# Idler roller for short food conveyors

**Who needs it**
- Builders of food weighing and grading machines need the unpowered end roller of short infeed and outfeed belts.
- It must be small, so that packs cross to the next belt without tipping.

**Business**
- 600 a year, for new machines and as spares. Middle price.
- Made by a small turning shop: stock cutting tools only, and one fitter with a 10 kN hand press.

**Belts** (distances from side A's inner face)
- Flat belt, 200 mm wide, 1 m/s, centred at 108 mm. It must track by itself. A rib 10 mm wide and 1.5 mm high runs under its centre.
- Round belt, 4 mm, at 218 mm. It supports pack edges.
- The flat belt may not bend round less than 22 mm diameter.

**Frame** (stainless, inner faces 240 mm apart)
- Side A: split through-seat, 25 mm H8, 32 mm long. Its cap can draw in a further 0.1 mm.
- Side B: blind seat, 25 mm H8, 15 mm deep, in a block that draws off endwise.
- The seats must not wear.
- Nothing may stand beyond side A's outer face. Its seat must be closed to crumbs over 0.5 mm, to within 5 mm of that face.

**Targets**
- Diameter: 30 mm at most
- Mass: 0.5 kg at most
- Radial load: 200 N in all, of which the round belt gives up to 20 N
- Side load: 20 N either way
- Sag under load: 0.1 mm at most
- Run-out: 0.1 mm at most
- Drag: 0.03 N m at most
- Life: 20,000 running hours

**Cleaning and service**
- Daily wash at up to 80 °C with mild detergent. No rust, and no hollows that hold water.
- Changed as one unit. Wearing parts are replaceable at a bench.

**Design reasoning**

## What the belts and frame ask

Both runs of a belt pull the same way, so the 200 N is the whole radial load. The flat belt's centre lies nearer side A. With bearing centres about 250 mm apart, side A carries up to 110 N and side B up to 100 N. At 1 m/s on a 26.8 mm roller the speed is 1000 / (π × 26.8) = 11.9 rev/s, or 713 rpm. A wash adds about 60 °C.

## Design decisions

1. **The shaft turns and the bearings sit in the frame.** The alternative is a fixed 8 mm shaft through the roller. It needs a clearance hole of about 9 mm through 236 mm, which is 26 diameters deep. That means slow drilling from both ends, and the hole could take in water past the seals. Its ends would still need plugs to fill the 25 mm seats. Instead, a short journal goes into each end of a solid body.

2. **The body is solid aluminium 6061-T6.**
   - Its volume is about 125 cm³, so it weighs 0.34 kg. In stainless steel it would be about 1 kg, twice the limit for the whole roller.
   - Acetal would sag more than 0.5 mm under the belts.
   - A 26 × 3 mm tube would keep only 1.25 mm of wall under the grooves, and has a hollow to seal.
   - Taking the groove root of 22.5 mm along the whole length, the aluminium sags 5 × 200 × 250³ / (384 × 69,000 × 12,600) = 0.05 mm.

3. **Two crowns, not one.** A single crown would have its top where the rib needs a groove. Each 99 mm land therefore rises from 26 to 26.8 mm over 35 mm tapers, with 29 mm of full diameter between them. The belt's edges lie on the two outer tapers. If the belt drifts, it covers more of one outer taper and less of the other, and is steered back.

4. **The grooves.**
   - The middle one is 14 mm wide and 1.75 mm deep from the land's edge, so the 1.5 mm rib clears the root by 0.25 mm. The rib has about 1.4 mm of side play before it meets a flank, which then stops the belt.
   - The second groove is 8 mm wide with the same root, 110 mm further along. Its flanks lean 20°, so they stop a drifting 4 mm round belt 1.3 mm above the root, just below the rounded edge.

5. **Sealed ball bearings.** A plain 8 mm bush with a friction of 0.2 would drag 0.2 × 200 × 4 = 160 N mm, five times the limit. A stainless 698-2RS is 8 × 19 × 6 mm and rated at 1.9 kN. At 110 N it gives (1900/110)³ × 10⁶ / (713 × 60) = 120,000 hours.

6. **Acetal rings fill the seats.** Stock bearings of 24 or 26 mm do not fit a 25 mm seat, and a steel race could fret it. A ring round a 19 mm bearing has a wall of about 3 mm. Each pocket is 0.1 mm tight, which swells the ring by about 0.09 mm, so both rings are turned undersize.

7. **One ring is gripped and the other floats.**
   - The long ring is turned to 24.9 mm and becomes 24.99 mm. Side A's cap grips it, and it takes the side load.
   - The short ring is turned to 24.8 mm and becomes 24.89 mm, which leaves 0.11 mm. At 80 °C it grows to 24.8 × (1 + 0.00011 × 60) = 24.96 mm in a seat of 25.02 mm, which leaves 0.06 mm.
   - A hot roller in a cold frame grows 250 × 0.000023 × 60 = 0.35 mm. The short ring ends 4.5 mm from the seat's floor.

8. **The bearings are held both ways.** Hot acetal loses its grip on the bearing, so each ring has a lip outboard of the race and a DIN 472 circlip on the body's side. With the lip outboard, circlip play cannot close the gap between ring and body (0.5 mm at the long ring, 1.5 mm at the short one).

9. **The journals are stainless 304.** Aluminium journals would wear at each bearing change. Each shank is 8.015 mm in an 8 mm H7 socket, 16 mm long, with retaining compound. The light fit suits the hand press, and the compound keeps water off the bare socket. A 13 mm flange sets the depth. Bending at the 7.6 mm relief is 110 × 8 / 43 = 20 MPa.

10. **A collar clamps the bearing at side A.** Its 9.8 mm nose reaches through the ring to the inner race. An M5 × 20 countersunk screw at 2 N m gives about 2000 / (0.24 × 5) = 1.7 kN. The journal stops 1 mm short of the collar's bore floor, so the clamp force reaches the race. The collar is 24.6 mm across and 15 mm long. It fills the open seat and turns 0.2 mm clear of it, or 0.15 mm with the cap fully drawn in. The screw head stands 1.8 mm proud of it.

11. **A circlip holds the bearing at side B.** This inner race turns under a steady load, so it is pressed onto an 8.005 mm seat, and a DIN 471 circlip secures it. The journal ends 0.7 mm inside the ring and cannot rub the blind seat.

## Making 600 a year

Every made piece is round, and no mould pays at this volume. All are turned from bar.

- **Body:** sawn, then each socket is drilled and reamed close to the collet. The outside is turned on the tailstock, since the body is nine diameters long. The socket mouths are coned at 60° for the centre. It is anodised with the bores masked, to keep the reamed size.
- **Journals:** turned, then seat and shank are ground between centres. This asks for a centre in each end and 1 mm reliefs for the wheel. They are then passivated.
- **Rings:** the pocket opens to one end, so bore and circlip groove are cut in one chucking.
- **Collar:** outside, nose, bore and clamping face are cut in one chucking, which keeps the clamp square. The outer face and screw seat follow.
- **Bought:** two bearings filled with food-grade grease, three circlips and the screw, all stainless.

## Putting it together

1. Press both journals into the body, wet with compound, with a sleeve on the flange. The short one goes at the narrow groove's end. Check run-out on vee blocks.
2. Press a bearing into each ring up to the lip, pushing on the outer race. Fit the bore circlips.
3. Press the short ring's bearing onto its journal, pushing on the inner race. Fit the shaft circlip.
4. Slide on the long ring with its bearing, then the collar.
5. Fit the screw with removable locking compound.
6. Hold the rings, spin the body, and check drag and noise.

## Check against the brief

| Target | Verdict |
|---|---|
| Diameter 30 mm, belt bend 22 mm | Met: 26.8 mm at most, 26 mm at least on the lands |
| 240 mm between sides | Met once the fitter sets it: body 236 mm, 2 mm clear each end |
| Rib and round belt | Met at that setting: grooves centred at 108 and 218 mm |
| Belt tracks by itself | To be tested |
| Seats do not wear | To be tested; only still acetal touches them |
| Side A's outer face | Met at that setting: screw 2.2 mm inside |
| Seat closed to crumbs | Met at that setting: 0.2 mm gap, collar ends 4 mm inside |
| Mass 0.5 kg | Met: 0.45 kg |
| 200 N radial, sag 0.1 mm | Met: 20 MPa in the journal, or 60 MPa with a notch factor of 3 at the relief, against a fatigue limit of about 240 MPa; sag 0.05 mm |
| 20 N side load | To be tested: it rests on the cap's grip |
| Run-out 0.1 mm | To be tested on each roller |
| Drag 0.03 N m | To be tested with the cap tight and the added seals; estimate under 0.02 N m without either |
| 20,000 hours | Not shown yet: 120,000 hours at 110 N, but the cap also squeezes side A's bearing through its ring. The play left must be worked out, cold and at 80 °C, and the cap's draw limited to suit; grease and seals to be tested |
| 10 kN press | To be tested; estimate 4 to 6 kN |
| 80 °C wash, no rust | To be tested: rust on the hardened bearing steel, the short ring's float when hot and wet, and the bond |
| No hollows that hold water | Missed: the spaces inside the rings, behind the short one and round the collar keep a little splash until they dry, and the screw's key socket keeps a drop. Before release, both rings and the gap round the collar must be sealed against the wash, within the drag limit, the short ring also in its seat, and the key socket plugged; the model still lacks these seals and the plug |
| Changed as a unit, bench repair | Met; the short end needs a puller |
| Middle price | Not costed: made and bought parts must be priced at 600 a year before release |

**Weak spots**
- The long ring has no shoulder. The fitter must set the roller endwise, 2 mm clear of each side. Only the cap's grip then holds it there, and hot acetal may creep under it. This stays open until the grip is shown to hold 20 N after hot washes. If it slips, the long ring needs a shoulder on side A's inner face, and the short ring a stop near its seat's floor.
- Strong alkali attacks the anodised skin, so cleaning must stay mild.
- A rib much over 1.5 mm high would touch the groove's root.

design.py (build123d, millimetres) builds the pieces and their assembly, and ends with product, the parts list, where each made piece names the folder of its shop programs. Its other words: bodies: what moves as one, the first standing still; joins: how the copies of a body hold; joints: a tree, each at 0 in the pose drawn; order: each copy with the way it comes from, and how far; show: about six seconds of the product at work; stands: false if it is held, hung or bolted down; mounted: what a wall, door or bench holds; part_of: the larger machine; carries: the load of its use; yearly: how many are made in a year; spec: the ratings, loads, sizes and flows of such a product.

FILE: design.py
"""Live-shaft idler roller for a belt conveyor: the two black rings lie in the frame, all else turns."""
import math

from build123d import *


EDGE = 0.3  # broken edges

# Body: two crowned lands with a wide groove between them, then a narrow groove and a plain end land
BODY_D = 26
CROWN_D = 26.8
LAND_L = 99
TAPER_L = 35  # each land rises to its crown over this length from both ends, which centres the belt
WIDE_GROOVE = 14
NARROW_GROOVE = 8
END_LAND = 16
ROOT_D = 22.5  # clears a belt rib 1.5 high at most; the crowns do the tracking
FLANK_ANGLE = 20
BODY_EDGE_R = 0.5
LANDS_AT = (0, LAND_L + WIDE_GROOVE)
GROOVES = [(at + LAND_L, width) for at, width in zip(LANDS_AT, (WIDE_GROOVE, NARROW_GROOVE))]
BODY_L = 2 * LAND_L + WIDE_GROOVE + NARROW_GROOVE + END_LAND
FLANK_RUN = (BODY_D - ROOT_D) / 2 * math.tan(math.radians(FLANK_ANGLE))
SOCKET_D, SOCKET_L = 8, 17  # reamed H7 for a journal
PILOT_D, PILOT_L = 7.8, 21  # drilled ahead of the reamer
DRILL_POINT = 140
CENTRE_D, CENTRE_ANGLE = 9, 60  # seat for the tailstock centre and lead-in

# Sealed ball bearing 698, ISO 15
BEARING_BORE, BEARING_D, BEARING_W = 8, 19, 6
INNER_RACE_D, OUTER_RACE_BORE = 11.5, 12  # the seals reach in to about 10

# Rings: each swells by 0.09 when its bearing is pressed in, so both are turned under the frame's seat
FRAME_SEAT_D = 25  # H8, the conveyor maker's own size
LONG_RING_D = FRAME_SEAT_D - 0.1  # then fills its split seat, whose cap grips it and so locates the roller
SHORT_RING_D = FRAME_SEAT_D - 0.2  # then still floats endwise, also in a wash at 80 C
LONG_RING_L, SHORT_RING_L = 13.5, 11
LONG_GAP = 0.5  # between long ring and body
SHORT_GAP = 1.5  # between short ring and body; takes a puller's plate
SHORT_RING_LEAD = 2.5  # chamfer on its outer end, which enters the frame's seat
LONG_LIP, SHORT_LIP = 4, 2.4  # outboard of the outer races, so that circlip play can't close the gaps to the body
LIP_BORE = 16.5
POCKET_D = BEARING_D - 0.1  # housing seat 698; a circlip holds the bearing when hot water loosens the acetal
POCKET_LEAD_ANGLE = 60

# Collar
COLLAR_D, COLLAR_L = FRAME_SEAT_D - 0.4, 15  # turns clear of the frame's seat
COLLAR_GAP = 1  # between collar and long ring
NOSE_L = LONG_LIP + COLLAR_GAP  # reaches through the ring's lip to the inner race
COLLAR_BORE_L = 11  # from the nose's face
CLAMP_ROOM = 1  # between the journal's end and the floor of the collar's bore
SCREW_HOLE, SCREW_SEAT_D = 5.3, 7  # ISO 273 fine hole; the small seat leaves the screw's cone proud

# Journals
SHANK_D, SHANK_L = SOCKET_D + 0.015, 16  # p6, lightly pressed into the body
FLANGE_D, FLANGE_T = 13, 2  # takes the press's sleeve and stops on the body
SHOULDER_D = 9.8  # shoulders and collar's nose bear on the inner race and clear the seal
LONG_SHOULDER = LONG_GAP + LONG_RING_L - LONG_LIP - BEARING_W
SHORT_SHOULDER = SHORT_GAP + SHORT_RING_L - SHORT_LIP - BEARING_W
LONG_SEAT_D = BEARING_BORE - 0.005  # shaft seat 698, h6, clamped
SHORT_SEAT_D = BEARING_BORE + 0.005  # shaft seat 698, k5, pressed on with a sleeve on the inner race
SPIGOT_D, SPIGOT_L = BEARING_BORE - 0.03, COLLAR_BORE_L - CLAMP_ROOM  # e7, where the collar slides on
END_ROOM = 0.7  # the short journal ends inside its ring, clear of the floor of the frame's seat
LONG_SEAT_L = BEARING_W + SPIGOT_L
SHORT_SEAT_L = BEARING_W + SHORT_LIP - END_ROOM
JOURNAL_END = LONG_SHOULDER + LONG_SEAT_L
RELIEF_D, RELIEF_W = 7.6, 1  # run-out for the grinding wheel
SHANK_LEAD = 1
CENTRE_DRILL, CENTRE_DRILL_L, CENTRE_MOUTH = 1.6, 3.5, 3.35  # centre holes DIN 332 A for grinding
THREAD_L = 13  # ISO metric M5
TAP_DRILL, TAP_DRILL_L, THREAD_MOUTH = 4.2, 16, 6.3  # the thread's mouth is that end's centre hole

# Countersunk socket screw DIN 7991 M5 x 20, tightened to 2 N m with locking compound
SCREW_D, SCREW_PITCH, SCREW_L = 5, 0.8, 20  # shank
HEAD_D, HEAD_RIM = 10, 0.3
KEY_AF, KEY_DEPTH = 3, 2.3
HEAD_H = HEAD_RIM + (HEAD_D - SCREW_D) / 2
HEAD_PROUD = HEAD_RIM + (HEAD_D - SCREW_SEAT_D) / 2

# Circlips DIN 471 8 x 0.8 on the short journal and DIN 472 19 x 1 in each ring
SHAFT_CLIP_T, SHAFT_CLIP_GROOVE, SHAFT_CLIP_SLOT = 0.8, 7.6, 0.9
SHAFT_CLIP_B, SHAFT_CLIP_LUG, SHAFT_CLIP_HOLE, SHAFT_CLIP_GAP = 1.5, 3.2, 1.2, 1.8
BORE_CLIP_T, BORE_CLIP_GROOVE, BORE_CLIP_SLOT = 1, 20, 1.1
BORE_CLIP_B, BORE_CLIP_LUG, BORE_CLIP_HOLE, BORE_CLIP_GAP = 2.2, 4.1, 2, 5

# Places; the rings, bearings, collar and screw are measured outward from the body's ends
AXIS_Z = CROWN_D / 2
COLLAR_AT = LONG_GAP + LONG_RING_L + COLLAR_GAP
BODY_X = COLLAR_AT + COLLAR_L
LENGTH = HEAD_PROUD + BODY_X + BODY_L + SHORT_GAP + SHORT_RING_L

UP = (Align.CENTER, Align.CENTER, Align.MIN)
DOWN = (Align.CENTER, Align.CENTER, Align.MAX)


def point_length(d, angle=DRILL_POINT):
    """Height of a cone of that diameter and included angle."""
    return d / 2 / math.tan(math.radians(angle / 2))


def sleeve(d, bore, length):
    with BuildPart() as part:
        with BuildSketch():
            Circle(d / 2)
            Circle(bore / 2, mode=Mode.SUBTRACT)
        extrude(amount=length)
    return part.part


def centre_hole(d, depth, mouth):
    """The room that a drill leaves below z = 0, with a cone for a centre at its mouth."""
    with BuildPart() as room:
        with BuildSketch(Plane.XZ):
            Polygon((0, 0), (0, -depth - point_length(d)), (d / 2, -depth),
                    (d / 2, -point_length(mouth - d, CENTRE_ANGLE)), (mouth / 2, 0), align=None)
        revolve(axis=Axis.Z)
    return room.part


def make_body():
    r, crown, root = BODY_D / 2, CROWN_D / 2, ROOT_D / 2
    outline = [(0, 0)]
    for start, (end, width) in zip(LANDS_AT, GROOVES):
        outline += [(r, start), (crown, start + TAPER_L), (crown, end - TAPER_L), (r, end)]
        outline += [(root, end + FLANK_RUN), (root, end + width - FLANK_RUN)]
    outline += [(r, BODY_L - END_LAND), (r, BODY_L), (0, BODY_L)]
    with BuildPart() as body:
        with BuildSketch(Plane.XZ) as section:
            Polygon(*outline, align=None)
            fillet(section.vertices().filter_by(lambda v: math.isclose(v.X, r)), BODY_EDGE_R)
        revolve(axis=Axis.Z)
        with Locations(Rot(180, 0, 0), Pos(0, 0, BODY_L)):  # a socket in each end
            add(centre_hole(PILOT_D, PILOT_L, CENTRE_D), mode=Mode.SUBTRACT)
            Hole(SOCKET_D / 2, SOCKET_L)
    return body.part


def journal(shoulder, seat_d, seat_l, spigot_l=0):
    """Shank below z = 0; flange, shoulder and bearing seat above."""
    with BuildPart() as pin:
        Cylinder(SHANK_D / 2, SHANK_L - SHANK_LEAD, align=DOWN)
        with Locations((0, 0, -SHANK_L)):
            Cone(SHANK_D / 2 - EDGE, SHANK_D / 2, SHANK_LEAD, align=UP)
            add(centre_hole(CENTRE_DRILL, CENTRE_DRILL_L, CENTRE_MOUTH), rotation=(180, 0, 0), mode=Mode.SUBTRACT)
        Cylinder(FLANGE_D / 2, FLANGE_T, align=UP)
        Cylinder(SHOULDER_D / 2, shoulder, align=UP)
        with Locations((0, 0, shoulder)):
            Cylinder(seat_d / 2, seat_l - spigot_l, align=UP)
            if spigot_l:
                Cylinder(SPIGOT_D / 2, seat_l, align=UP)
        chamfer(pin.edges().sort_by(Axis.Z)[-1], EDGE)
        with Locations((0, 0, -RELIEF_W), (0, 0, shoulder)):
            add(sleeve(SHOULDER_D, RELIEF_D, RELIEF_W), mode=Mode.SUBTRACT)
    return pin.part


def make_long_journal():
    with BuildPart() as pin:
        add(journal(LONG_SHOULDER, LONG_SEAT_D, LONG_SEAT_L, SPIGOT_L))
        with Locations((0, 0, JOURNAL_END)):  # M5 for the collar's screw
            add(centre_hole(TAP_DRILL, TAP_DRILL_L, THREAD_MOUTH), mode=Mode.SUBTRACT)
            Hole(SCREW_D / 2, THREAD_L)
    return pin.part


def make_short_journal():
    with BuildPart() as pin:
        add(journal(SHORT_SHOULDER, SHORT_SEAT_D, SHORT_SEAT_L))
        with Locations((0, 0, SHORT_SHOULDER + BEARING_W)):  # circlip groove
            add(sleeve(SHOULDER_D, SHAFT_CLIP_GROOVE, SHAFT_CLIP_SLOT), mode=Mode.SUBTRACT)
        with Locations((0, 0, SHORT_SHOULDER + SHORT_SEAT_L)):  # also takes a puller's spindle
            add(centre_hole(CENTRE_DRILL, CENTRE_DRILL_L, CENTRE_MOUTH), mode=Mode.SUBTRACT)
    return pin.part


def housing(d, length, lip, lip_edge):
    """A bearing housing with its lip on z = 0."""
    with BuildPart() as ring:
        add(sleeve(d, LIP_BORE, length))
        for end, size in ((0, lip_edge), (-1, EDGE)):
            chamfer(ring.faces().sort_by(Axis.Z)[end].outer_wire().edges(), size)
        with Locations((0, 0, length)):
            CounterSinkHole(POCKET_D / 2, POCKET_D / 2 + EDGE, length - lip, POCKET_LEAD_ANGLE)
        with Locations((0, 0, lip + BEARING_W)):  # circlip groove
            add(sleeve(BORE_CLIP_GROOVE, LIP_BORE, BORE_CLIP_SLOT), mode=Mode.SUBTRACT)
    return ring.part


def make_long_ring():
    return housing(LONG_RING_D, LONG_RING_L, LONG_LIP, EDGE)


def make_short_ring():
    return housing(SHORT_RING_D, SHORT_RING_L, SHORT_LIP, SHORT_RING_LEAD)


def make_collar():
    with BuildPart() as collar:
        Cylinder(COLLAR_D / 2, COLLAR_L, align=UP)
        chamfer(collar.edges().filter_by(GeomType.CIRCLE), EDGE)
        Cylinder(SHOULDER_D / 2, NOSE_L, align=DOWN)
        with Locations(Pos(Z=-NOSE_L) * Rot(X=180)):  # H7, centres it on the journal
            CounterSinkHole(BEARING_BORE / 2, BEARING_BORE / 2 + EDGE, COLLAR_BORE_L, 90)
        with Locations((0, 0, COLLAR_L)):
            CounterSinkHole(SCREW_HOLE / 2, SCREW_SEAT_D / 2, counter_sink_angle=90)
    return collar.part


def make_inner_race():
    return sleeve(INNER_RACE_D, BEARING_BORE, BEARING_W)


def make_outer_race():
    """With the balls, cage and seals."""
    with BuildPart() as race:
        Cylinder(BEARING_D / 2, BEARING_W, align=UP)
        chamfer(race.edges().filter_by(GeomType.CIRCLE), EDGE)
        Hole(OUTER_RACE_BORE / 2)
    return race.part


def make_screw():
    with BuildPart() as screw:
        Cylinder(SCREW_D / 2, SCREW_L, align=DOWN)
        chamfer(screw.edges().sort_by(Axis.Z)[0], SCREW_PITCH / 2)
        Cylinder(HEAD_D / 2, HEAD_RIM, align=DOWN)
        with Locations((0, 0, -HEAD_H)):
            Cone(SCREW_D / 2, HEAD_D / 2, HEAD_H - HEAD_RIM, align=UP)
        with BuildSketch():
            RegularPolygon(KEY_AF / 2, 6, major_radius=False)
        extrude(amount=-KEY_DEPTH, mode=Mode.SUBTRACT)
    return screw.part


def circlip(side, groove, thickness, width, lug, hole, gap):
    """Sprung into its groove; side is 1 on a shaft and -1 in a bore. It thins towards its two lugs."""
    floor = groove / 2
    eye = lug / 2 - 0.1
    across = gap / 2 + eye - EDGE
    down = math.sqrt((floor + side * (lug - eye)) ** 2 - across**2)
    inner, outer = sorted([(floor, 0), (floor + side * 0.8 * width, side * 0.2 * width)])
    with BuildPart() as clip:
        with BuildSketch():
            for (radius, offset), mode in ((outer, Mode.ADD), (inner, Mode.SUBTRACT)):
                with Locations((0, offset)):
                    Circle(radius, mode=mode)
            with Locations((-across, -down), (across, -down)):
                Circle(eye)
                Circle(hole / 2, mode=Mode.SUBTRACT)  # for the pliers
            Rectangle(gap, groove, align=(Align.CENTER, Align.MAX), mode=Mode.SUBTRACT)
        extrude(amount=thickness)
    return clip.part


def make_shaft_circlip():
    return circlip(1, SHAFT_CLIP_GROOVE, SHAFT_CLIP_T, SHAFT_CLIP_B, SHAFT_CLIP_LUG, SHAFT_CLIP_HOLE, SHAFT_CLIP_GAP)


def make_bore_circlip():
    return circlip(-1, BORE_CLIP_GROOVE, BORE_CLIP_T, BORE_CLIP_B, BORE_CLIP_LUG, BORE_CLIP_HOLE, BORE_CLIP_GAP)


if __name__ == "__main__":
    near = Location((BODY_X, 0, AXIS_Z), (0, -90, 0))
    far = Location((BODY_X + BODY_L, 0, AXIS_Z), (0, 90, 0))
    bearings = [near * Pos(Z=LONG_SHOULDER), far * Pos(Z=SHORT_SHOULDER)]
    rings = [near * Pos(Z=LONG_GAP + LONG_RING_L) * Rot(Y=180), far * Pos(Z=SHORT_GAP + SHORT_RING_L) * Rot(Y=180)]
    assembly = Compound(children=[
        far * Pos(Z=-BODY_L) * make_body(),  # Body-1
        near * make_long_journal(),  # Long journal-1
        far * make_short_journal(),  # Short journal-1
        rings[0] * make_long_ring(),  # Long ring-1
        rings[1] * make_short_ring(),  # Short ring-1
        *[place * make_inner_race() for place in bearings],  # Bearing inner ring
        *[place * make_outer_race() for place in bearings],  # Bearing outer ring
        *[place * Pos(Z=lip + BEARING_W) * make_bore_circlip() for place, lip in zip(rings, (LONG_LIP, SHORT_LIP))],  # Bore circlip
        bearings[1] * Pos(Z=BEARING_W) * make_shaft_circlip(),  # Shaft circlip-1
        near * Pos(Z=COLLAR_AT) * make_collar(),  # Collar-1
        near * Pos(Z=BODY_X + HEAD_PROUD) * make_screw(),  # Screw-1
    ])

NEAR, FAR = [-1, 0, 0], [1, 0, 0]
STAINLESS = {"material": "stainless steel 304", "finish": "stainless steel"}
BEARING = {"bought": "stainless deep groove ball bearing 698-2RS sealed, 8 x 19 x 6, 1.9 kN",
           "material": "stainless steel 440C", "finish": "stainless steel"}
CLIP = {"material": "stainless spring steel 301", "finish": "stainless steel", "flexible": True}

product = {
    "name": "Conveyor idler roller",
    "yearly": 600,
    "part_of": "belt conveyor",
    "stands": False,
    "mounted": ["Long ring-1", "Short ring-1"],
    "pieces": {
        "Body": {"folder": "body", "material": "aluminium 6061-T6", "finish": "anodised aluminium"},
        "Long journal": {"folder": "long_journal", **STAINLESS, "threads": [
            {"male": False, "d": SCREW_D, "pitch": SCREW_PITCH, "from": [0, 0, JOURNAL_END], "to": [0, 0, JOURNAL_END - THREAD_L]}]},
        "Short journal": {"folder": "short_journal", **STAINLESS},
        "Long ring": {"folder": "long_ring", "material": "acetal (POM)", "finish": "black plastic"},
        "Short ring": {"folder": "short_ring", "material": "acetal (POM)", "finish": "black plastic"},
        "Collar": {"folder": "collar", **STAINLESS},
        # Each pair of rings is one bearing, with nitrile seals and food-grade grease
        "Bearing inner ring": {**BEARING, "grams": 2},
        "Bearing outer ring": {**BEARING, "grams": 5},
        "Bore circlip": {"bought": "stainless bore circlip DIN 472 19 x 1, groove 20 x 1.1", **CLIP, "grams": 0.8},
        "Shaft circlip": {"bought": "stainless shaft circlip DIN 471 8 x 0.8, groove 7.6 x 0.9", **CLIP, "grams": 0.2},
        "Screw": {"bought": "countersunk socket screw DIN 7991 M5x20 A2", "material": "stainless steel 304", "finish": "stainless steel", "grams": 3, "threads": [
            {"male": True, "d": SCREW_D, "pitch": SCREW_PITCH, "from": [0, 0, -HEAD_H], "to": [0, 0, -SCREW_L]}]},
    },
    "bodies": {
        # Only the conveyor's frame ties the two rings together, and it lets the short one float endwise
        "rings": ["Long ring-1", "Short ring-1", "Bearing outer ring-1", "Bearing outer ring-2", "Bore circlip-1", "Bore circlip-2"],
        "roller": ["Body-1", "Long journal-1", "Short journal-1", "Bearing inner ring-1", "Bearing inner ring-2",
                   "Shaft circlip-1", "Collar-1", "Screw-1"],
    },
    "joins": [
        # Both shanks go in wet with retaining compound, which also keeps water off the bare sockets
        ["Long journal-1", "Body-1", "press"],
        ["Short journal-1", "Body-1", "press"],
        ["Bearing outer ring-1", "Long ring-1", "press"],
        ["Bearing outer ring-2", "Short ring-1", "press"],
        ["Bearing inner ring-2", "Short journal-1", "press"],
        ["Screw-1", "Long journal-1", "glue"],  # removable locking compound in the thread
    ],
    "joints": [{"name": "run", "type": "hinge", "on": "rings", "moves": "roller", "at": [BODY_X, 0, AXIS_Z], "axis": FAR}],
    "order": [
        {"put": ["Body-1"]},
        {"put": ["Long journal-1"], "from": NEAR, "travel": 30},
        {"put": ["Short journal-1"], "from": FAR, "travel": 30},
        {"group": "short end", "steps": [
            {"put": ["Short ring-1"]},
            {"put": ["Bearing outer ring-2", "Bearing inner ring-2"], "from": NEAR, "travel": 20},
            {"put": ["Bore circlip-2"], "from": NEAR, "travel": 15}]},
        {"put": ["@short end"], "from": FAR, "travel": 20},
        {"put": ["Shaft circlip-1"], "from": FAR, "travel": 15},
        {"group": "long end", "steps": [
            {"put": ["Long ring-1"]},
            {"put": ["Bearing outer ring-1", "Bearing inner ring-1"], "from": FAR, "travel": 20},
            {"put": ["Bore circlip-1"], "from": FAR, "travel": 15}]},
        {"put": ["@long end"], "from": NEAR, "travel": 30},
        {"put": ["Collar-1"], "from": NEAR, "travel": 20},
        {"put": ["Screw-1"], "from": NEAR, "travel": 30},
    ],
    "show": [{"move": {"run": 1080}, "seconds": 6, "steady": True}],
    "carries": [{"on": ["Body-1"], "newtons": 200, "way": [0, 1, 0]}],  # both runs of the belt
    "spec": {
        "size": [LENGTH, CROWN_D, CROWN_D],
        "grams": 450,
        "loads": [{"on": "Body-1", "newtons": 200, "way": [0, 1, 0]},
                  {"on": "Body-1", "newtons": 20, "way": NEAR}],  # side thrust of a drifting belt
        "mates": [[ring, f"frame seat {FRAME_SEAT_D}"] for ring in ("Long ring-1", "Short ring-1")],
    },
}
